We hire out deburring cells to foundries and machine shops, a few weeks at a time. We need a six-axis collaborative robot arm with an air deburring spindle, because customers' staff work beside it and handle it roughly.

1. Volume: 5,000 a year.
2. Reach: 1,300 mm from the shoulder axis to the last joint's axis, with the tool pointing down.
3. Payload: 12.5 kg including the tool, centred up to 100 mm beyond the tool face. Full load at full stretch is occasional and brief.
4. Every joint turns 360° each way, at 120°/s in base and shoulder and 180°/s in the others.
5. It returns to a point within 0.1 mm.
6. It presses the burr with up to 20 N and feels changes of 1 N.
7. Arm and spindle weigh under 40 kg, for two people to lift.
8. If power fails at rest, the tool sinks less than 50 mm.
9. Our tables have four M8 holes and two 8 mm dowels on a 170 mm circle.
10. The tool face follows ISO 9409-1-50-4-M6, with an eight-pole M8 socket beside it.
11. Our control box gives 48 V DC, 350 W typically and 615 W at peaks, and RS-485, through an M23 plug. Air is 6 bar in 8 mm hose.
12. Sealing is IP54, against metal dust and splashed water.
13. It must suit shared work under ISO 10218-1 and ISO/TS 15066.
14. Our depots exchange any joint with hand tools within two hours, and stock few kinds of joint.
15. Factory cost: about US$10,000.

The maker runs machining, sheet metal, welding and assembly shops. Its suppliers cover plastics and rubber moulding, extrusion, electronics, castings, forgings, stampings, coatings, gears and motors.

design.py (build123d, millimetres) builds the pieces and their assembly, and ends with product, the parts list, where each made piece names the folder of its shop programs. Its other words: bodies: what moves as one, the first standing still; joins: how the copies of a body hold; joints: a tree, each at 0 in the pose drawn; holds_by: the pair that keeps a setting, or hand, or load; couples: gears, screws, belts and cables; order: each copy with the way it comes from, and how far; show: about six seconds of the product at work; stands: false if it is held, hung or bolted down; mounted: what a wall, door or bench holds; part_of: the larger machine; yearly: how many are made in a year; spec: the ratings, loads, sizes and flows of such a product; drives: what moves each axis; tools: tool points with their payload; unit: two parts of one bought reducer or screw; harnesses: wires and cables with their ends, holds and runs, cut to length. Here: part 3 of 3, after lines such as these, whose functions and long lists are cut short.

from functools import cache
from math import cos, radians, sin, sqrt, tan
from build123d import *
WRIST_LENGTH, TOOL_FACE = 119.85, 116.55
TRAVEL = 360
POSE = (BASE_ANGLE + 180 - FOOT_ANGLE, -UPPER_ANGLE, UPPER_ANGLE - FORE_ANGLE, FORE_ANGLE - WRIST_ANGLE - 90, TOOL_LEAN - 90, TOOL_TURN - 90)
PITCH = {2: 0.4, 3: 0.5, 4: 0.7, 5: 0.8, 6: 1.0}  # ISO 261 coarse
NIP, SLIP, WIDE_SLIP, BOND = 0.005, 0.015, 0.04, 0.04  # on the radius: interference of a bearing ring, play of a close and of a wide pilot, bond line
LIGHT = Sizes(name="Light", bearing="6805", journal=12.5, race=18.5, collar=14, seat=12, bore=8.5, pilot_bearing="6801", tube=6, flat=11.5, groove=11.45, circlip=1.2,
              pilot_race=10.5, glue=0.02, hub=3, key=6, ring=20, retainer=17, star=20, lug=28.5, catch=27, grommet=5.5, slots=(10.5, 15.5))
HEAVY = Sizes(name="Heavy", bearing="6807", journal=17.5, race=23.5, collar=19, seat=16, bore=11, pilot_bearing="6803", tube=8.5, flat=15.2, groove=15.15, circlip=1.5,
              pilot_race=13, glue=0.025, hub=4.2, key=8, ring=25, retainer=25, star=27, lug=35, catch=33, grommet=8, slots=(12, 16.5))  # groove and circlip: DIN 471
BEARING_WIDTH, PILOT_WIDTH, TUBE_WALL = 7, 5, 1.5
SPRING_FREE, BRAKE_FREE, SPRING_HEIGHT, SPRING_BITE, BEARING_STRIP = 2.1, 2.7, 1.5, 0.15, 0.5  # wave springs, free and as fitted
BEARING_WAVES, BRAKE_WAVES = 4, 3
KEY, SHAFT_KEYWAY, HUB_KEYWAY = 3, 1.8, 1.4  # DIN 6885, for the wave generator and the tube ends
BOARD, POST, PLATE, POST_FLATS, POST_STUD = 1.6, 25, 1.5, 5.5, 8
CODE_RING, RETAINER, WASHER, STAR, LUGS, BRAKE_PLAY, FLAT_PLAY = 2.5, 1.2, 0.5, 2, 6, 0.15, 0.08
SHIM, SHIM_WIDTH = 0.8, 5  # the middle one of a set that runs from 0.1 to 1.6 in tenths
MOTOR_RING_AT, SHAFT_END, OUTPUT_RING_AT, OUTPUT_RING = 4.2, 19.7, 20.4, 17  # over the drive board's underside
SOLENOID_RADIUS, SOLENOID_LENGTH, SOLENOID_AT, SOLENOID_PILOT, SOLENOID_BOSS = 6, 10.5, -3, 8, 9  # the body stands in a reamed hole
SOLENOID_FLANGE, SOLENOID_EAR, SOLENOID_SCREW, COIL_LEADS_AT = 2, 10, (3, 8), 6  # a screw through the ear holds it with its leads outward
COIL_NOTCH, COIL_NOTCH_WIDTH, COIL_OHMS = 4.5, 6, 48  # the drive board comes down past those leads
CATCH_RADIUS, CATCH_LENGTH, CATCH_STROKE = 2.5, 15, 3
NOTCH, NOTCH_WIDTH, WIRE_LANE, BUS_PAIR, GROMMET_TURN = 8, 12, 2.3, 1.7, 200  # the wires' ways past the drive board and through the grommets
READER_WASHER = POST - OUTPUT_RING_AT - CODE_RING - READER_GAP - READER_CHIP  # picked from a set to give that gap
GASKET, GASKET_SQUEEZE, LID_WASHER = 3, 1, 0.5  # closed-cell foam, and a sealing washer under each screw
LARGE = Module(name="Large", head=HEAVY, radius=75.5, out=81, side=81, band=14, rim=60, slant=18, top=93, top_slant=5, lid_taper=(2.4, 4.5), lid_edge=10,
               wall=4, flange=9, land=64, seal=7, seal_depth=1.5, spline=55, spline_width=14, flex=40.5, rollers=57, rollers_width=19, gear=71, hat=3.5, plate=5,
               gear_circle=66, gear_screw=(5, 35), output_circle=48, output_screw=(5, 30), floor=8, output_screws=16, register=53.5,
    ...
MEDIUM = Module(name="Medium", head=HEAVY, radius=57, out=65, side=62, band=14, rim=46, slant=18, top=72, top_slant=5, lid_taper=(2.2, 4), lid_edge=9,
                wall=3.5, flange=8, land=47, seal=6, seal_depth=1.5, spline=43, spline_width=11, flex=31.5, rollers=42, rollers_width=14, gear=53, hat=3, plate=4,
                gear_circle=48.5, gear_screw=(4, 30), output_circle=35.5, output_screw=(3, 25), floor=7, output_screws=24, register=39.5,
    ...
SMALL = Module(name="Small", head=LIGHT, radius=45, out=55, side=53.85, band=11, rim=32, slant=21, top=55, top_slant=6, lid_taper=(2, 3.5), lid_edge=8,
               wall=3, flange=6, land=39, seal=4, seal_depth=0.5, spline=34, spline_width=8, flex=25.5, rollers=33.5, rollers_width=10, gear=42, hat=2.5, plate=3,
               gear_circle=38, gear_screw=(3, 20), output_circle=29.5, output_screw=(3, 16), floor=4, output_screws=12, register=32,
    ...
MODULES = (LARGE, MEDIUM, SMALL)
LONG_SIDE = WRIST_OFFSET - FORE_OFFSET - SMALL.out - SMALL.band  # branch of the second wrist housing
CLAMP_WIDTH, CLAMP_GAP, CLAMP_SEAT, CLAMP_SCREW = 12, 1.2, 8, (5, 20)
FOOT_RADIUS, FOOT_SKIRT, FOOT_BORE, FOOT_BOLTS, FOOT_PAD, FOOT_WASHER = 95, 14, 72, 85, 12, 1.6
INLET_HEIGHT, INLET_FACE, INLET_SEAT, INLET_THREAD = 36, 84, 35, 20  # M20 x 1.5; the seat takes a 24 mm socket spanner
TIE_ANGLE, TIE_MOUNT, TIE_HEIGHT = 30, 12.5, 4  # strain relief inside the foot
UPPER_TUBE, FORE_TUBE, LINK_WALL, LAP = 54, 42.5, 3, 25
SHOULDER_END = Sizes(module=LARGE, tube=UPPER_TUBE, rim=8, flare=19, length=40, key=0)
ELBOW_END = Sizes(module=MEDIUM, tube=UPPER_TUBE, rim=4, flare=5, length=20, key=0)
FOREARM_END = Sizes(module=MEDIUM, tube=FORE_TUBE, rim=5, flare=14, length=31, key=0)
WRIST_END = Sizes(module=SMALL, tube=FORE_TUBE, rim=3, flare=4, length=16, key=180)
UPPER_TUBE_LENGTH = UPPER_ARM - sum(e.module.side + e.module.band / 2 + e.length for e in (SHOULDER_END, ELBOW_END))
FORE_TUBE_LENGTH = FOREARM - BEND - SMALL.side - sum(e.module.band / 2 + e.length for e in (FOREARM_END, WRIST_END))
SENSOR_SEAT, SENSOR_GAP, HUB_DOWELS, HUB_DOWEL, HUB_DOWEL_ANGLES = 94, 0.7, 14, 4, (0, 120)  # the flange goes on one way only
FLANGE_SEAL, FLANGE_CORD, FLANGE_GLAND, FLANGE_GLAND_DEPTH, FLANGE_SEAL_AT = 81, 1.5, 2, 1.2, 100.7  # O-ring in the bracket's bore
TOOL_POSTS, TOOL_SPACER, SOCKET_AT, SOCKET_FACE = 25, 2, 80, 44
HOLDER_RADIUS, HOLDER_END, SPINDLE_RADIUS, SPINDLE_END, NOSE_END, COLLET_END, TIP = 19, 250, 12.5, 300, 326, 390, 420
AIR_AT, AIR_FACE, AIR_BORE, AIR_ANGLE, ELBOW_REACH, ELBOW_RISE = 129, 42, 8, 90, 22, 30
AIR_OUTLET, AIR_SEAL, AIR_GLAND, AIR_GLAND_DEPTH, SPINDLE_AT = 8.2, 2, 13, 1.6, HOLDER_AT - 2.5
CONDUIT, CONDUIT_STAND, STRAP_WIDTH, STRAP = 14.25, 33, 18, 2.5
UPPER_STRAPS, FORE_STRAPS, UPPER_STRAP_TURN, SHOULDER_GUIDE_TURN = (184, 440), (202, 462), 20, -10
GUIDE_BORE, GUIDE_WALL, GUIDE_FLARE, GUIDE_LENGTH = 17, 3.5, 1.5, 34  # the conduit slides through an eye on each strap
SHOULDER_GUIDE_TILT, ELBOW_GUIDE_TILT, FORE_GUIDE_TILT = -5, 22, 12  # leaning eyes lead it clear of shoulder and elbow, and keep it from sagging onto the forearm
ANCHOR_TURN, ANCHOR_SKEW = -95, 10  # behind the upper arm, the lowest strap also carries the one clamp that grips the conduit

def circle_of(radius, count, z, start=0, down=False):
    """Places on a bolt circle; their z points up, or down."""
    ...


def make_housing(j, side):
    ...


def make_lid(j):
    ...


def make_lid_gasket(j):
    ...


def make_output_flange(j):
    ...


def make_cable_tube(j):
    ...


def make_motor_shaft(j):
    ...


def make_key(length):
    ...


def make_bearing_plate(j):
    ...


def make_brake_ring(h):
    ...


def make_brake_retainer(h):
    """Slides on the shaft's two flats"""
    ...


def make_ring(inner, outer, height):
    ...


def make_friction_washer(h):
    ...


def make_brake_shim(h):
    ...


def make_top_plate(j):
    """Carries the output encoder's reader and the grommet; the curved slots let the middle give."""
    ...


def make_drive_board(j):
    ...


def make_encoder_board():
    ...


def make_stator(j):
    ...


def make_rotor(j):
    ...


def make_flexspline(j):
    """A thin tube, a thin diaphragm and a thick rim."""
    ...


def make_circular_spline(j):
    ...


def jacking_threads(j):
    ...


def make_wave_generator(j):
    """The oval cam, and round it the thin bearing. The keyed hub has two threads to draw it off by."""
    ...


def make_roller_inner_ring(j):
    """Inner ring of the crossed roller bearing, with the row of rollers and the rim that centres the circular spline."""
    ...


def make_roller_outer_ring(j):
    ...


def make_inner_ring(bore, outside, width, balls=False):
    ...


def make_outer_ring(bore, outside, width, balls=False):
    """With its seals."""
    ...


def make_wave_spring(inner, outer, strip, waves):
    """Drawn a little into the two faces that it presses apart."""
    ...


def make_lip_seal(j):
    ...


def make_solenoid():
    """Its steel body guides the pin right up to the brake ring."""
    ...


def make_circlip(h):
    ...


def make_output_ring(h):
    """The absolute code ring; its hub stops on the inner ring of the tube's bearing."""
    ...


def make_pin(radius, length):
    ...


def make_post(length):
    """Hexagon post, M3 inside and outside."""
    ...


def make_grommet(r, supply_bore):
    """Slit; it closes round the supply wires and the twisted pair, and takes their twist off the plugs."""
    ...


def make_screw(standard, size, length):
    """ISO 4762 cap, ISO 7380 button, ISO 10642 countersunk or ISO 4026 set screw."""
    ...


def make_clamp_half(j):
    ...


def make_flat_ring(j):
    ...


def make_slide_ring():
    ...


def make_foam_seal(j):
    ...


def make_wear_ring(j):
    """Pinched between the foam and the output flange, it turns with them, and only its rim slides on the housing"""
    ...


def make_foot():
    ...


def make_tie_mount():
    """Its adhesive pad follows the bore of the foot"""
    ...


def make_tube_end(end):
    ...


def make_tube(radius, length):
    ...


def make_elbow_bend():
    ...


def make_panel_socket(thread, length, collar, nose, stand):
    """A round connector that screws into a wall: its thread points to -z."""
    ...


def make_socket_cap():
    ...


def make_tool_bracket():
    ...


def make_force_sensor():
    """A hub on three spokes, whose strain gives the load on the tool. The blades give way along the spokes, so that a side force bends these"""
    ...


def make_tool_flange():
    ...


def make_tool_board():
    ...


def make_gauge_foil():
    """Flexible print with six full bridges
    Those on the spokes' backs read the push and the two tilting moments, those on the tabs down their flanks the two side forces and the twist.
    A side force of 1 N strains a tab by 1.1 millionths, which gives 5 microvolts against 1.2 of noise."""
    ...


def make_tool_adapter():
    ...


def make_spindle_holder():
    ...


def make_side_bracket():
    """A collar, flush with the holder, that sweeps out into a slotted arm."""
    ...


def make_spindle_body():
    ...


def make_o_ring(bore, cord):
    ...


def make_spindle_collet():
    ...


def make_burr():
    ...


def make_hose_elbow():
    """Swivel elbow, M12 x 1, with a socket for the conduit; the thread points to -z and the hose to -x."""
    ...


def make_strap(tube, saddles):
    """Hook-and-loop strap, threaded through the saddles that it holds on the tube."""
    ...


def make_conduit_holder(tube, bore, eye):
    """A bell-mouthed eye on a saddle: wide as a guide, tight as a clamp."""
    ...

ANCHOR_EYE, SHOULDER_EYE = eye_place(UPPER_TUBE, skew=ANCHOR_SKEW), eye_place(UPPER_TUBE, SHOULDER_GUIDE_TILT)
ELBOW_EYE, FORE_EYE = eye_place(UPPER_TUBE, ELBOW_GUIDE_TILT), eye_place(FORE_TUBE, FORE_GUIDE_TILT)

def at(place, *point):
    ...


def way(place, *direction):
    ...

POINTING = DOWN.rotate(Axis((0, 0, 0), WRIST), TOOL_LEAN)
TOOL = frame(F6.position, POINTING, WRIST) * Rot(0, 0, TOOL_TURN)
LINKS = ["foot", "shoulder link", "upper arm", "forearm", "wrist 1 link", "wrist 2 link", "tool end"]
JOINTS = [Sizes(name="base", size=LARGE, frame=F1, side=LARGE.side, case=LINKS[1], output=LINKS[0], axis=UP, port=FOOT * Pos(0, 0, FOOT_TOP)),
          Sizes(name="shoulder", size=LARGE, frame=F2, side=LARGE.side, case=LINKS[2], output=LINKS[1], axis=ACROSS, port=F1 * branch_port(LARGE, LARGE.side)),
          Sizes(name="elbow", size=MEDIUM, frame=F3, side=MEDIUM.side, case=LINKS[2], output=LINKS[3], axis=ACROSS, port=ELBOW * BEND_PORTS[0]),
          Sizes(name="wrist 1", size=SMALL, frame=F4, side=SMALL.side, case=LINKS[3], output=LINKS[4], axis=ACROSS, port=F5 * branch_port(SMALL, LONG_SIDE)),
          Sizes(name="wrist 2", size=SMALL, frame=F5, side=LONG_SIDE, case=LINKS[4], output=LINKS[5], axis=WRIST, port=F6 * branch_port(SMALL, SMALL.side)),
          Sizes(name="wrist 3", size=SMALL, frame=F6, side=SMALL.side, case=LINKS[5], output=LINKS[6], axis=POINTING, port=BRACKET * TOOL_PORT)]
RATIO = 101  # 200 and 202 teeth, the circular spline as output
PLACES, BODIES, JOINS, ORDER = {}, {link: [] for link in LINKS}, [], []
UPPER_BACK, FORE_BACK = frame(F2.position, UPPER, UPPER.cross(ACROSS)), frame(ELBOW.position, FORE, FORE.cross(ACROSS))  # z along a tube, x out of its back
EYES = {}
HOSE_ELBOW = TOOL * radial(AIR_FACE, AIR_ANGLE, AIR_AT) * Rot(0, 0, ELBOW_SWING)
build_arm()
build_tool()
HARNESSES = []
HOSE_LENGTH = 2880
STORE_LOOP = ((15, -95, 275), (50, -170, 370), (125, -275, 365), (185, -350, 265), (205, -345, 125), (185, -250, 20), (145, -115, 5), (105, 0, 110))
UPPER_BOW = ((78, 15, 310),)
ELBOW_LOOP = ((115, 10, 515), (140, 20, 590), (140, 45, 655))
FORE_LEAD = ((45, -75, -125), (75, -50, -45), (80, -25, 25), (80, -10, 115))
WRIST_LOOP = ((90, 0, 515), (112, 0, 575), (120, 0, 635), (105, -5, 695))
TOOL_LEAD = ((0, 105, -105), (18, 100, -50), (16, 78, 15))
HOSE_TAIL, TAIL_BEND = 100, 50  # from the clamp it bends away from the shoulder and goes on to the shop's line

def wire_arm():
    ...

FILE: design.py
def dress_arm():
    """The air hose in its conduit: from the clamp round the storage loop, through the guides, round the elbow and over the wrist."""
    def led(place, points):
        return [at(place, *point) for point in points]

    first, second, third, fourth = (place.position for copy, place in EYES.items() if "guide" in copy)
    course = [*led(UPPER_BACK, STORE_LOOP), first, *led(UPPER_BACK, UPPER_BOW), second, *led(UPPER_BACK, ELBOW_LOOP),
              *led(FORE_BACK, FORE_LEAD), third, fourth, *led(FORE_BACK, WRIST_LOOP), *led(TOOL, TOOL_LEAD)]
    clamp, fitting, bend = EYES["Conduit clamp-1"], HOSE_ELBOW * Pos(4, 0, ELBOW_REACH), HOSE_TAIL / radians(TAIL_BEND)
    tail = clamp * Pos(bend, 0, 0) * Rot(0, -TAIL_BEND, 0) * Pos(-bend, 0, 0)
    HARNESSES.append({"name": "Air hose",
                      "ends": {"line": {"by": "open", "body": LINKS[2], "at": tail.position, "out": way(tail, 0, 0, 1)},
                               "tool": {"on": "Hose elbow-1", "by": "fitting", "at": fitting.position, "out": way(fitting, -1, 0, 0)}},
                      "holds": {"clamp": {"by": "Conduit clamp-1", "at": clamp.position, "along": way(clamp, 0, 0, 1)}},
                      "runs": [{"via": ["line", HOSE_TAIL, "clamp", HOSE_LENGTH, *course, "tool"], "cover": "conduit 21"}],
                      "cables": [{"kind": "PU hose 8x6 black", "d": 8, "from": "line", "to": "tool"}]})


wire_arm()
dress_arm()


def copies(piece, shape):
    return [place * shape for place in PLACES[piece]]


if __name__ == "__main__":
    assembly = Compound(children=[
        *copies("Foot", make_foot()),  # Foot
        *copies("Foot bolt", make_screw(4762, 8, FOOT_PAD + FOOT_WASHER)),  # Foot bolt
        *copies("Foot washer", make_ring(4.2, 7.5, FOOT_WASHER)),  # Foot washer
        *copies("Base socket", make_panel_socket(INLET_THREAD, 12, 27.7, 23, 24)),  # Base socket
        *copies("Tie mount", make_tie_mount()),  # Tie mount
        *copies("Large housing", make_housing(LARGE, LARGE.side)),  # Large housing
        *copies("Large lid", make_lid(LARGE)),  # Large lid
        *copies("Large lid gasket", make_lid_gasket(LARGE)),  # Large lid gasket
        *copies("Large flat ring", make_flat_ring(LARGE)),  # Large flat ring
        *copies("Large output flange", make_output_flange(LARGE)),  # Large output flange
        *copies("Large cable tube", make_cable_tube(LARGE)),  # Large cable tube
        *copies("Large motor shaft", make_motor_shaft(LARGE)),  # Large motor shaft
        *copies("Large bearing plate", make_bearing_plate(LARGE)),  # Large bearing plate
        *copies("Large top plate", make_top_plate(LARGE)),  # Large top plate
        *copies("Large drive board", make_drive_board(LARGE)),  # Large drive board
        *copies("Large stator", make_stator(LARGE)),  # Large stator
        *copies("Large rotor", make_rotor(LARGE)),  # Large rotor
        *copies("Large flexspline", make_flexspline(LARGE)),  # Large flexspline
        *copies("Large circular spline", make_circular_spline(LARGE)),  # Large circular spline
        *copies("Large wave generator", make_wave_generator(LARGE)),  # Large wave generator
        *copies("Large lip seal", make_lip_seal(LARGE)),  # Large lip seal
        *copies("Large clamp half", make_clamp_half(LARGE)),  # Large clamp half
        *copies("Large foam seal", make_foam_seal(LARGE)),  # Large foam seal
        *copies("Large wear ring", make_wear_ring(LARGE)),  # Large wear ring

        *copies("Large roller bearing inner ring", make_roller_inner_ring(LARGE)),  # Large roller bearing inner ring
        *copies("Large roller bearing outer ring", make_roller_outer_ring(LARGE)),  # Large roller bearing outer ring
        *copies("Large gear screw", make_screw(4762, *LARGE.gear_screw)),  # Large gear screw
        *copies("Large output screw", make_screw(4762, *LARGE.output_screw)),  # Large output screw
        *copies("Medium housing", make_housing(MEDIUM, MEDIUM.side)),  # Medium housing
        *copies("Medium lid", make_lid(MEDIUM)),  # Medium lid
        *copies("Medium lid gasket", make_lid_gasket(MEDIUM)),  # Medium lid gasket
        *copies("Medium flat ring", make_flat_ring(MEDIUM)),  # Medium flat ring
        *copies("Medium output flange", make_output_flange(MEDIUM)),  # Medium output flange
        *copies("Medium cable tube", make_cable_tube(MEDIUM)),  # Medium cable tube
        *copies("Medium motor shaft", make_motor_shaft(MEDIUM)),  # Medium motor shaft
        *copies("Medium bearing plate", make_bearing_plate(MEDIUM)),  # Medium bearing plate
        *copies("Medium top plate", make_top_plate(MEDIUM)),  # Medium top plate
        *copies("Medium drive board", make_drive_board(MEDIUM)),  # Medium drive board
        *copies("Medium stator", make_stator(MEDIUM)),  # Medium stator
        *copies("Medium rotor", make_rotor(MEDIUM)),  # Medium rotor
        *copies("Medium flexspline", make_flexspline(MEDIUM)),  # Medium flexspline
        *copies("Medium circular spline", make_circular_spline(MEDIUM)),  # Medium circular spline
        *copies("Medium wave generator", make_wave_generator(MEDIUM)),  # Medium wave generator
        *copies("Medium lip seal", make_lip_seal(MEDIUM)),  # Medium lip seal
        *copies("Medium clamp half", make_clamp_half(MEDIUM)),  # Medium clamp half
        *copies("Medium foam seal", make_foam_seal(MEDIUM)),  # Medium foam seal
        *copies("Medium wear ring", make_wear_ring(MEDIUM)),  # Medium wear ring
        *copies("Medium roller bearing inner ring", make_roller_inner_ring(MEDIUM)),  # Medium roller bearing inner ring
        *copies("Medium roller bearing outer ring", make_roller_outer_ring(MEDIUM)),  # Medium roller bearing outer ring
        *copies("Medium gear screw", make_screw(4762, *MEDIUM.gear_screw)),  # Medium gear screw
        *copies("Medium output screw", make_screw(4762, *MEDIUM.output_screw)),  # Medium output screw
        *copies("Small housing", make_housing(SMALL, SMALL.side)),  # Small housing
        *copies("Long wrist housing", make_housing(SMALL, LONG_SIDE)),  # Long wrist housing
        *copies("Small lid", make_lid(SMALL)),  # Small lid
        *copies("Small lid gasket", make_lid_gasket(SMALL)),  # Small lid gasket
        *copies("Small flat ring", make_flat_ring(SMALL)),  # Small flat ring
        *copies("Small output flange", make_output_flange(SMALL)),  # Small output flange
        *copies("Small cable tube", make_cable_tube(SMALL)),  # Small cable tube
        *copies("Small motor shaft", make_motor_shaft(SMALL)),  # Small motor shaft
        *copies("Small bearing plate", make_bearing_plate(SMALL)),  # Small bearing plate
        *copies("Small top plate", make_top_plate(SMALL)),  # Small top plate
        *copies("Small drive board", make_drive_board(SMALL)),  # Small drive board
        *copies("Small stator", make_stator(SMALL)),  # Small stator
        *copies("Small rotor", make_rotor(SMALL)),  # Small rotor
        *copies("Small flexspline", make_flexspline(SMALL)),  # Small flexspline
        *copies("Small circular spline", make_circular_spline(SMALL)),  # Small circular spline
        *copies("Small wave generator", make_wave_generator(SMALL)),  # Small wave generator
        *copies("Small lip seal", make_lip_seal(SMALL)),  # Small lip seal
        *copies("Small roller bearing inner ring", make_roller_inner_ring(SMALL)),  # Small roller bearing inner ring
        *copies("Small roller bearing outer ring", make_roller_outer_ring(SMALL)),  # Small roller bearing outer ring
        *copies("Small gear screw", make_screw(4762, *SMALL.gear_screw)),  # Small gear screw
        *copies("Small output screw", make_screw(4762, *SMALL.output_screw)),  # Small output screw
        *copies("Bearing 6807 inner ring", make_inner_ring(HEAVY.journal, HEAVY.race, BEARING_WIDTH, True)),  # Bearing 6807 inner ring
        *copies("Bearing 6803 inner ring", make_inner_ring(HEAVY.tube, HEAVY.pilot_race, PILOT_WIDTH)),  # Bearing 6803 inner ring
        *copies("Bearing 6807 outer ring", make_outer_ring(HEAVY.journal, HEAVY.race, BEARING_WIDTH, True)),  # Bearing 6807 outer ring
        *copies("Bearing 6803 outer ring", make_outer_ring(HEAVY.tube, HEAVY.pilot_race, PILOT_WIDTH)),  # Bearing 6803 outer ring
        *copies("Heavy brake ring", make_brake_ring(HEAVY)),  # Heavy brake ring
        *copies("Heavy friction washer", make_friction_washer(HEAVY)),  # Heavy friction washer
        *copies("Heavy brake retainer", make_brake_retainer(HEAVY)),  # Heavy brake retainer
        *copies("Heavy brake shim", make_brake_shim(HEAVY)),  # Heavy brake shim
        *copies("Large grommet", make_grommet(HEAVY.grommet, LARGE.supply_bore)),  # Large grommet
        *copies("Medium grommet", make_grommet(HEAVY.grommet, MEDIUM.supply_bore)),  # Medium grommet
        *copies("Heavy circlip", make_circlip(HEAVY)),  # Heavy circlip
        *copies("Large brake wave spring", make_wave_spring(HEAVY.seat + 0.3, HEAVY.retainer, LARGE.brake_strip, BRAKE_WAVES)),  # Large brake wave spring
        *copies("Medium brake wave spring", make_wave_spring(HEAVY.seat + 0.3, HEAVY.retainer, MEDIUM.brake_strip, BRAKE_WAVES)),  # Medium brake wave spring
        *copies("Heavy bearing wave spring", make_wave_spring(HEAVY.race - 3.5, HEAVY.race - 1, BEARING_STRIP, BEARING_WAVES)),  # Heavy bearing wave spring
        *copies("Heavy motor encoder ring", make_ring(HEAVY.seat + BOND, HEAVY.ring, CODE_RING)),  # Heavy motor encoder ring
        *copies("Heavy output encoder ring", make_output_ring(HEAVY)),  # Heavy output encoder ring
        *copies("Bearing 6805 inner ring", make_inner_ring(LIGHT.journal, LIGHT.race, BEARING_WIDTH)),  # Bearing 6805 inner ring
        *copies("Bearing 6801 inner ring", make_inner_ring(LIGHT.tube, LIGHT.pilot_race, PILOT_WIDTH)),  # Bearing 6801 inner ring
        *copies("Bearing 6805 outer ring", make_outer_ring(LIGHT.journal, LIGHT.race, BEARING_WIDTH)),  # Bearing 6805 outer ring
        *copies("Bearing 6801 outer ring", make_outer_ring(LIGHT.tube, LIGHT.pilot_race, PILOT_WIDTH)),  # Bearing 6801 outer ring
        *copies("Light brake ring", make_brake_ring(LIGHT)),  # Light brake ring
        *copies("Light friction washer", make_friction_washer(LIGHT)),  # Light friction washer
        *copies("Light brake retainer", make_brake_retainer(LIGHT)),  # Light brake retainer
        *copies("Light brake shim", make_brake_shim(LIGHT)),  # Light brake shim
        *copies("Small grommet", make_grommet(LIGHT.grommet, SMALL.supply_bore)),  # Small grommet
        *copies("Forearm grommet", make_grommet(LIGHT.grommet, MEDIUM.supply_bore)),  # Forearm grommet
        *copies("Light circlip", make_circlip(LIGHT)),  # Light circlip
        *copies("Small brake wave spring", make_wave_spring(LIGHT.seat + 0.3, LIGHT.retainer, SMALL.brake_strip, BRAKE_WAVES)),  # Small brake wave spring
        *copies("Light bearing wave spring", make_wave_spring(LIGHT.race - 3.5, LIGHT.race - 1, BEARING_STRIP, BEARING_WAVES)),  # Light bearing wave spring
        *copies("Light motor encoder ring", make_ring(LIGHT.seat + BOND, LIGHT.ring, CODE_RING)),  # Light motor encoder ring
        *copies("Light output encoder ring", make_output_ring(LIGHT)),  # Light output encoder ring
        *copies("Parallel key", make_key(LIGHT.key)),  # Parallel key
        *copies("Long parallel key", make_key(HEAVY.key)),  # Long parallel key
        *copies("Brake solenoid", make_solenoid()),  # Brake solenoid
        *copies("Brake pin", make_pin(CATCH_RADIUS, CATCH_LENGTH)),  # Brake pin
        *copies("Solenoid screw", make_screw(10642, *SOLENOID_SCREW)),  # Solenoid screw
        *copies("Post 6 mm", make_post(6)),  # Post 6 mm
        *copies("Post 10 mm", make_post(10)),  # Post 10 mm
        *copies("Post 18 mm", make_post(18)),  # Post 18 mm
        *copies("Post 25 mm", make_post(25)),  # Post 25 mm
        *copies("Encoder board", make_encoder_board()),  # Encoder board
        *copies("Encoder board screw", make_screw(4762, 2, 5)),  # Encoder board screw
        *copies("Insulating washer", make_ring(1.1, 2.5, READER_WASHER)),  # Insulating washer
        *copies("Lid washer", make_ring(1.55, 3, LID_WASHER)),  # Lid washer
        *copies("Lid screw", make_screw(7380, 3, 6)),  # Lid screw
        *copies("Clamp screw", make_screw(4762, *CLAMP_SCREW)),  # Clamp screw
        *copies("Collar screw", make_screw(7380, 4, 8)),  # Collar screw
        *copies("Collar countersunk screw", make_screw(10642, 4, 10)),  # Collar countersunk screw
        *copies("Slide ring", make_slide_ring()),  # Slide ring
        *copies("Upper arm shoulder end", make_tube_end(SHOULDER_END)),  # Upper arm shoulder end
        *copies("Upper arm tube", make_tube(UPPER_TUBE, UPPER_TUBE_LENGTH)),  # Upper arm tube
        *copies("Upper arm elbow end", make_tube_end(ELBOW_END)),  # Upper arm elbow end
        *copies("Elbow bend", make_elbow_bend()),  # Elbow bend
        *copies("Forearm elbow end", make_tube_end(FOREARM_END)),  # Forearm elbow end
        *copies("Forearm tube", make_tube(FORE_TUBE, FORE_TUBE_LENGTH)),  # Forearm tube
        *copies("Forearm wrist end", make_tube_end(WRIST_END)),  # Forearm wrist end
        *copies("Tool bracket", make_tool_bracket()),  # Tool bracket
        *copies("Tool socket", make_panel_socket(8, 8, 11.5, 8, 9)),  # Tool socket
        *copies("Socket cap", make_socket_cap()),  # Socket cap
        *copies("Tool board", make_tool_board()),  # Tool board
        *copies("Tool board spacer", make_ring(1.6, 3, TOOL_SPACER)),  # Tool board spacer
        *copies("Tool board screw", make_screw(7380, 3, 8)),  # Tool board screw
        *copies("Force sensor", make_force_sensor()),  # Force sensor
        *copies("Gauge foil", make_gauge_foil()),  # Gauge foil
        *copies("Hub dowel", make_pin(HUB_DOWEL / 2, 2 * HUB_DOWEL)),  # Hub dowel
        *copies("Flange seal", make_o_ring(FLANGE_SEAL, FLANGE_CORD)),  # Flange seal
        *copies("Tool flange", make_tool_flange()),  # Tool flange
        *copies("Flange screw", make_screw(4762, 4, 12)),  # Flange screw
        *copies("Tool dowel", make_pin(3, 12)),  # Tool dowel
        *copies("Tool adapter", make_tool_adapter()),  # Tool adapter
        *copies("Adapter screw", make_screw(4762, 6, 20)),  # Adapter screw
        *copies("Hose elbow", make_hose_elbow()),  # Hose elbow
        *copies("Air seal", make_o_ring(AIR_BORE, AIR_SEAL)),  # Air seal
        *copies("Spindle holder", make_spindle_holder()),  # Spindle holder
        *copies("Side bracket", make_side_bracket()),  # Side bracket
        *copies("Set screw", make_screw(4026, 5, 6)),  # Set screw
        *copies("Spindle body", make_spindle_body()),  # Spindle body
        *copies("Spindle collet", make_spindle_collet()),  # Spindle collet
        *copies("Burr", make_burr()),  # Burr
        *copies("Anchor strap", make_strap(UPPER_TUBE, [SHOULDER_GUIDE_TURN, ANCHOR_TURN])),  # Anchor strap
        *copies("Upper arm strap", make_strap(UPPER_TUBE, [0])),  # Upper arm strap
        *copies("Forearm strap", make_strap(FORE_TUBE, [0])),  # Forearm strap
        *copies("Shoulder guide", make_conduit_holder(UPPER_TUBE, GUIDE_BORE, SHOULDER_EYE)),  # Shoulder guide
        *copies("Elbow guide", make_conduit_holder(UPPER_TUBE, GUIDE_BORE, ELBOW_EYE)),  # Elbow guide
        *copies("Forearm guide", make_conduit_holder(FORE_TUBE, GUIDE_BORE, FORE_EYE)),  # Forearm guide
        *copies("Conduit clamp", make_conduit_holder(UPPER_TUBE, CONDUIT, ANCHOR_EYE)),  # Conduit clamp
    ])


# ================================================================ the list of pieces
CAST, WROUGHT, STRONG = "aluminium A356", "aluminium 6061-T6", "aluminium 7075-T6"
GREY, BLUE, BLACK = "#77787a paint", "#8fbbdc plastic", "#1b1b1c paint"
PIECES = {}


def made(name, material, finish, **more):
    PIECES[name] = {"folder": name.lower().replace(" ", "_"), "material": material, "finish": finish, **more}


def bought(name, what, finish=None, material=None, grams=None, **more):
    PIECES[name] = {"bought": what, **{k: v for k, v in dict(finish=finish, material=material, grams=grams).items() if v}, **more}


def thread(place, size, length, male=False, pitch=None):
    """A thread that runs from that place along its -z."""
    return {"male": male, "d": size, "pitch": pitch or PITCH[size], "from": place.position, "to": at(place, 0, 0, -length)}


def post(length):
    bought(f"Post {length} mm", f"hexagon post M3 x {length}, male-female, 5.5 across flats", "steel", "stainless steel 303", round(0.4 + 0.18 * length, 1),
           threads=[thread(Pos(), 3, POST_STUD, True), thread(Pos(0, 0, length), 3, min(length - 1, POST_STUD))])


def wave_spring(name, inner, outer, strip, waves, free):
    bought(name, f"wave spring washer {2 * inner:g} x {2 * outer:g} x {strip}, {waves} waves, {free} free, {SPRING_HEIGHT} fitted",
           "blackened steel", "spring steel", flexible=True)


def grommet(name, radius, supply_bore):
    bought(name, f"slit strain relief grommet for a {2 * radius:g} hole, bores {supply_bore} and {BUS_PAIR}", "black rubber", "rubber EPDM")


# Gears, output bearings, motors, solenoids, lip seals and wave springs are made to order: their diameters aren't a catalogue's
# Grams of stator, rotor, flexspline, circular spline, wave generator, and the inner and outer ring of the output bearing
GRAMS = {"Large": (1380, 420, 210, 420, 385, 730, 745), "Medium": (640, 155, 105, 205, 155, 250, 325), "Small": (190, 45, 57, 87, 72, 104, 144)}
for j in MODULES:
    n, g = j.name, GRAMS[j.name]
    made(f"{n} housing", CAST, GREY)
    made(f"{n} lid", "PC-ABS", BLUE)
    made(f"{n} lid gasket", "foam", "black rubber")  # closed-cell EPDM
    made(f"{n} flat ring", "rubber NBR", "black rubber")
    made(f"{n} motor shaft", "steel C45", "steel")
    made(f"{n} top plate", "aluminium 5052-H32", "aluminium")
    made(f"{n} drive board", "FR4", "green")
    for part in ("output flange", "cable tube", "bearing plate"):
        made(f"{n} {part}", WROUGHT, "aluminium")
    motor = f"frameless servo motor {2 * j.stator} x {j.stack}, 48 V, {j.motor[0]} Nm rated, {j.motor[1]} Nm peak, {j.amps} A"
    bought(f"{n} stator", motor, "copper", "electrical steel M270-35A", g[0])
    bought(f"{n} rotor", motor, "blackened steel", "steel C45", g[1])
    for part, grams in zip(("flexspline", "circular spline", "wave generator"), g[2:]):
        bought(f"{n} {part}", f"strain wave reducer set, hat type, size {j.gear_size}, 200 and 202 teeth", "steel", "alloy steel 42CrMo4", grams)
    PIECES[f"{n} wave generator"]["threads"] = [thread(p, 3, j.hub_end - j.hub_at) for p in jacking_threads(j)]
    rollers = f"crossed roller bearing for gear size {j.gear_size}, {2 * j.gear} x {j.rollers_width}"
    bought(f"{n} roller bearing inner ring", rollers, "steel", "bearing steel 100Cr6", g[5],
           threads=[thread(p, j.output_screw[0], j.rollers_width - 3) for p in circle_of(j.output_circle, j.output_screws, 0, down=True)])
    bought(f"{n} roller bearing outer ring", rollers, "steel", "bearing steel 100Cr6", g[6])
    bought(f"{n} lip seal", f"rotary lip seal {2 * j.land} x {2 * j.gear + 1} x {j.seal}", "black rubber", "rubber NBR")
    bought(f"{n} gear screw", "ISO4762 M{}x{}".format(*j.gear_screw))
    bought(f"{n} output screw", "ISO4762 M{}x{}".format(*j.output_screw))
    wave_spring(f"{n} brake wave spring", j.head.seat + 0.3, j.head.retainer, j.brake_strip, BRAKE_WAVES, BRAKE_FREE)
    grommet(f"{n} grommet", j.head.grommet, j.supply_bore)
    for length in (POST, *j.lid_posts):
        post(length)
    if j.teeth:
        made(f"{n} clamp half", WROUGHT, "aluminium")
        made(f"{n} foam seal", "foam", "dark grey rubber")
        made(f"{n} wear ring", "PTFE", "white plastic")
for h in (HEAVY, LIGHT):
    n = h.name
    made(f"{n} brake ring", "steel C45", "blackened steel")
    made(f"{n} friction washer", "phosphor bronze", "bronze")
    made(f"{n} brake retainer", "stainless spring steel 301", "steel")
    bought(f"{n} circlip", f"circlip DIN 471 {2 * h.seat} x {h.circlip}", "blackened steel", "spring steel", flexible=True)
    wave_spring(f"{n} bearing wave spring", h.race - 3.5, h.race - 1, BEARING_STRIP, BEARING_WAVES, SPRING_FREE)
    bought(f"{n} brake shim", f"shim washer {2 * h.seat} x {2 * (h.seat + SHIM_WIDTH)} x {SHIM}, picked from a set", "steel", "spring steel")
    bought(f"{n} motor encoder ring", f"magnetic encoder ring {2 * h.seat} x {2 * h.ring}, 16 radial poles, on a steel hub", "black", "stainless steel 430")
    bought(f"{n} output encoder ring", f"absolute magnetic encoder ring {2 * h.tube:g} x {2 * OUTPUT_RING}, nonius tracks of 32 and 31 pole pairs, on a steel hub",
           "black", "stainless steel 430")
grommet("Forearm grommet", LIGHT.grommet, MEDIUM.supply_bore)
for ring, grams in (("inner ring", 11), ("outer ring", 19)):
    bought(f"Bearing 6807 {ring}", "ball bearing 6807-2RS, 35 x 47 x 7", "steel", "bearing steel 100Cr6", grams)
    for number in (6805, 6803, 6801):
        bought(f"Bearing {number} {ring}", f"BEARING {number}")
for name in ("Long wrist housing", "Elbow bend"):
    made(name, CAST, GREY)
for name in ("Foot", "Upper arm tube", "Upper arm shoulder end", "Upper arm elbow end", "Forearm tube", "Forearm elbow end", "Forearm wrist end",
             "Tool bracket", "Tool flange"):
    made(name, WROUGHT, "aluminium")
made("Force sensor", STRONG, "aluminium")
for name in ("Tool adapter", "Spindle holder", "Side bracket"):
    made(name, WROUGHT, BLACK)
made("Slide ring", "PTFE", "white plastic", flexible=True)
made("Encoder board", "FR4", "green")
made("Tool board", "FR4", "green")
SOLENOID = (f"locking solenoid, flanged steel body {2 * SOLENOID_RADIUS} mm, {COIL_OHMS} ohms, 48 V to pull in and 1 W to hold, "
            f"hardened {2 * CATCH_RADIUS:g} mm pin pushed out {CATCH_STROKE} mm by its spring of 2.6 to 1.8 N")
bought("Brake solenoid", SOLENOID, "zinc steel", "free-cutting steel 11SMnPb30", 14)
bought("Brake pin", SOLENOID, "steel", "alloy steel 42CrMo4", 2.3)
SPINDLE = "air spindle motor 25 mm, 6 bar, 25000 rpm, 250 W, with a rear collar, and a 6 mm shrink-fit extension in its collet"
bought("Spindle body", SPINDLE, "steel", "stainless steel 303", 380)
bought("Spindle collet", SPINDLE, "blackened steel", "alloy steel 42CrMo4", 85)
bought("Burr", "carbide burr, 6 mm shank", "brass", "tool steel O1", 11)
bought("Hose elbow", "swivel elbow fitting M12 x 1 for 8 mm hose, with sealing ring and conduit socket", "black plastic", "PA6", 55, threads=[thread(Pos(), 12, 8, True, 1)])
# The elbow and both sockets come with a sealing ring under the collar, which isn't drawn
bought("Base socket", "M23 panel connector, supply inlet 48 V 20 A, 8 poles, M20 x 1.5, with leads", "steel", "brass C360", 60, threads=[thread(Pos(), INLET_THREAD, 12, True, 1.5)])
bought("Tool socket", "M8 panel connector, 8 poles, with leads", "steel", "brass C360", 7, threads=[thread(Pos(), 8, 8, True, 1)])
bought("Socket cap", "push-on dust cap, 8 mm", "white plastic", "LDPE")
bought("Gauge foil", "strain gauge foil, six full bridges of 1000 ohms, with leads", "#c8782a plastic", "PET", 0.5)
for name, length in (("Parallel key", LIGHT.key), ("Long parallel key", HEAVY.key)):
    bought(name, f"parallel key DIN 6885 A {KEY} x {KEY} x {length}", "steel", "steel C45")
bought("Insulating washer", f"nylon washer 2.2 x 5 x {READER_WASHER:.1f}, picked from a set", "white plastic", "PA6")
bought("Foot bolt", "socket head screw M8, as far as the face of the table", "steel", "bolt steel 23MnB4", hosted=True,
       threads=[thread(Pos(), 8, FOOT_PAD + FOOT_WASHER, True, 1.25)])  # its end in the table isn't drawn
bought("Foot washer", f"plain washer ISO 7092, 8.4 x 15 x {FOOT_WASHER}", "steel", "stainless steel 304")
bought("Tie mount", f"self-adhesive cable tie mount {TIE_MOUNT} x {TIE_MOUNT}", "white plastic", "PA6")
bought("Lid washer", f"nylon sealing washer 3.1 x 6 x {LID_WASHER}", "white plastic", "PA6")
bought("Tool board spacer", "spacer 3.2 x 6 x 2", "white plastic", "PA6")
for name, tube in (("Upper arm", UPPER_TUBE), ("Forearm", FORE_TUBE)):
    bought(f"{name} strap", f"hook-and-loop strap with buckle, {STRAP_WIDTH} mm wide, for a {2 * tube:g} mm arm", "black", "fabric", 12)
bought("Anchor strap", f"hook-and-loop strap with buckle, {STRAP_WIDTH} mm wide, for a {2 * UPPER_TUBE:g} mm arm with two saddles", "black", "fabric", 12)
for name, tube, tilt in (("Shoulder", UPPER_TUBE, SHOULDER_GUIDE_TILT), ("Elbow", UPPER_TUBE, ELBOW_GUIDE_TILT), ("Forearm", FORE_TUBE, FORE_GUIDE_TILT)):
    bought(f"{name} guide", f"sliding conduit guide, {2 * GUIDE_BORE:g} mm eye set to {abs(tilt)} degrees, on a saddle for a {2 * tube:g} mm arm", "black plastic", "PA6", 30)
# The eyes of guides and clamp open on a hinge to take the conduit; hinge and latch aren't drawn
bought("Conduit clamp", f"conduit clamp, {2 * CONDUIT:g} mm, on a saddle for a {2 * UPPER_TUBE:g} mm arm", "black plastic", "PA6", 30)
# All screws but those of the lids carry threadlocker. Lid and collar screws have Torx sockets, drawn as hexagons
for name, standard in {"Clamp screw": "ISO4762 M5x20", "Collar screw": "ISO7380 M4x8", "Collar countersunk screw": "ISO10642 M4x10",
                       "Lid screw": "ISO7380 M3x6", "Encoder board screw": "ISO4762 M2x5", "Solenoid screw": "ISO10642 M{}x{}".format(*SOLENOID_SCREW), "Tool board screw": "ISO7380 M3x8",
                       "Hub dowel": "ISO2338 4x8", "Flange screw": "ISO4762 M4x12", "Adapter screw": "ISO4762 M6x20", "Set screw": "ISO4026 M5x6",
                       "Tool dowel": "ISO2338 6x12", "Air seal": f"ORING {AIR_BORE}x{AIR_SEAL}", "Flange seal": f"ORING {FLANGE_SEAL}x{FLANGE_CORD}"}.items():
    bought(name, standard)
PIECES["Lid screw"]["finish"] = "steel"
PIECES["Clamp screw"].update(finish="blackened steel", material="alloy steel 42CrMo4")  # class 12.9, tightened to 8 Nm

product = {
    "name": "Six-axis collaborative robot arm with deburring spindle",
    "yearly": 5000,
    "pieces": PIECES,
    "bodies": BODIES,
    "joins": JOINS,
    "joints": [*({"name": q.name, "type": "hinge", "on": LINKS[k], "moves": LINKS[k + 1], "at": q.port.position, "axis": q.axis,
                  "range": [-TRAVEL - POSE[k], TRAVEL - POSE[k]]} for k, q in enumerate(JOINTS)),
               *({"name": f"{q.name} rotor", "type": "hinge", "on": q.case, "moves": f"{q.name} rotor", "at": q.frame.position, "axis": q.axis} for q in JOINTS),
               *({"name": f"{q.name} brake slip", "type": "hinge", "on": f"{q.name} rotor", "moves": f"{q.name} brake ring", "at": q.frame.position, "axis": q.axis,
                  "holds_by": [q.brake["friction washer"], q.brake["brake ring"]]} for q in JOINTS),
               # drawn with power on: the coil holds each pin in, and without it the solenoid's spring holds it out
               *({"name": f"{q.name} brake pin", "type": "slide", "on": q.case, "moves": f"{q.name} brake pin", "at": place.position, "axis": way(place, 0, 0, 1),
                  "range": [0, CATCH_STROKE], "holds_by": [q.solenoid, q.pin]} for q, place in zip(JOINTS, PLACES["Brake pin"])),
               {"name": "spindle", "type": "hinge", "on": LINKS[6], "moves": "spindle rotor", "at": at(TOOL, 0, 0, NOSE_END), "axis": POINTING}],
    "couples": [{"follows": f"{q.name} rotor", "drive": q.name, "ratio": RATIO if q.case == LINKS[k] else -RATIO, "between": [q.cam, q.spline], "unit": True}
                for k, q in enumerate(JOINTS)],
    "drives": [*({"joint": q.name, "by": [q.stator, q.rotor], "rated": q.size.rated, "peak": q.size.peak, "speed": q.size.speed, "brake": True} for q in JOINTS),
               {"joint": "spindle", "by": ["Spindle body-1", "Spindle collet-1"], "rated": 0.095, "peak": 0.19, "speed": 150000}],
    "tools": [{"on": "Tool flange-1", "at": at(TOOL, 0, 0, TOOL_FACE), "payload_kg": 12.5}],  # the spindle and its holder count toward it
    "harnesses": HARNESSES,
    "order": ORDER,
    "show": [{"move": {"base": 20, "shoulder": 35, "elbow": 15, "wrist 1": -36, "wrist 2": -15}, "seconds": 1.5},
             {"move": {"base": 35, "shoulder": 40, "elbow": 8, "wrist 1": -34, "wrist 2": 0, "wrist 3": 60, "spindle": 3600}, "seconds": 1.2},
             {"move": {"base": 5, "shoulder": 44, "elbow": 3, "wrist 1": -48, "wrist 2": -30, "wrist 3": -60, "spindle": 7200}, "seconds": 1.8},
             {"move": {q.name: 0 for q in JOINTS}, "seconds": 1.5}],
    "stands": False,
    "mounted": ["Foot-1"],
    "part_of": "deburring cell, on whose table it is bolted",
    "spec": {"grams": 35000,  # 33.5 kg for the arm, and an estimated 1.5 kg for the spindle, its holder and the hose
             "volts": 48, "watts": 350, "ip": 54,
             "flows": [{"of": "air", "bar": 6, "in": at(HOSE_ELBOW, 0, 0, ELBOW_REACH), "out": at(TOOL, 0, 0, SPINDLE_AT + 5), "bore": 4}],
             "mates": [["Foot-1", "PCD 170"], ["Tool flange-1", "PCD 50"]]},
}
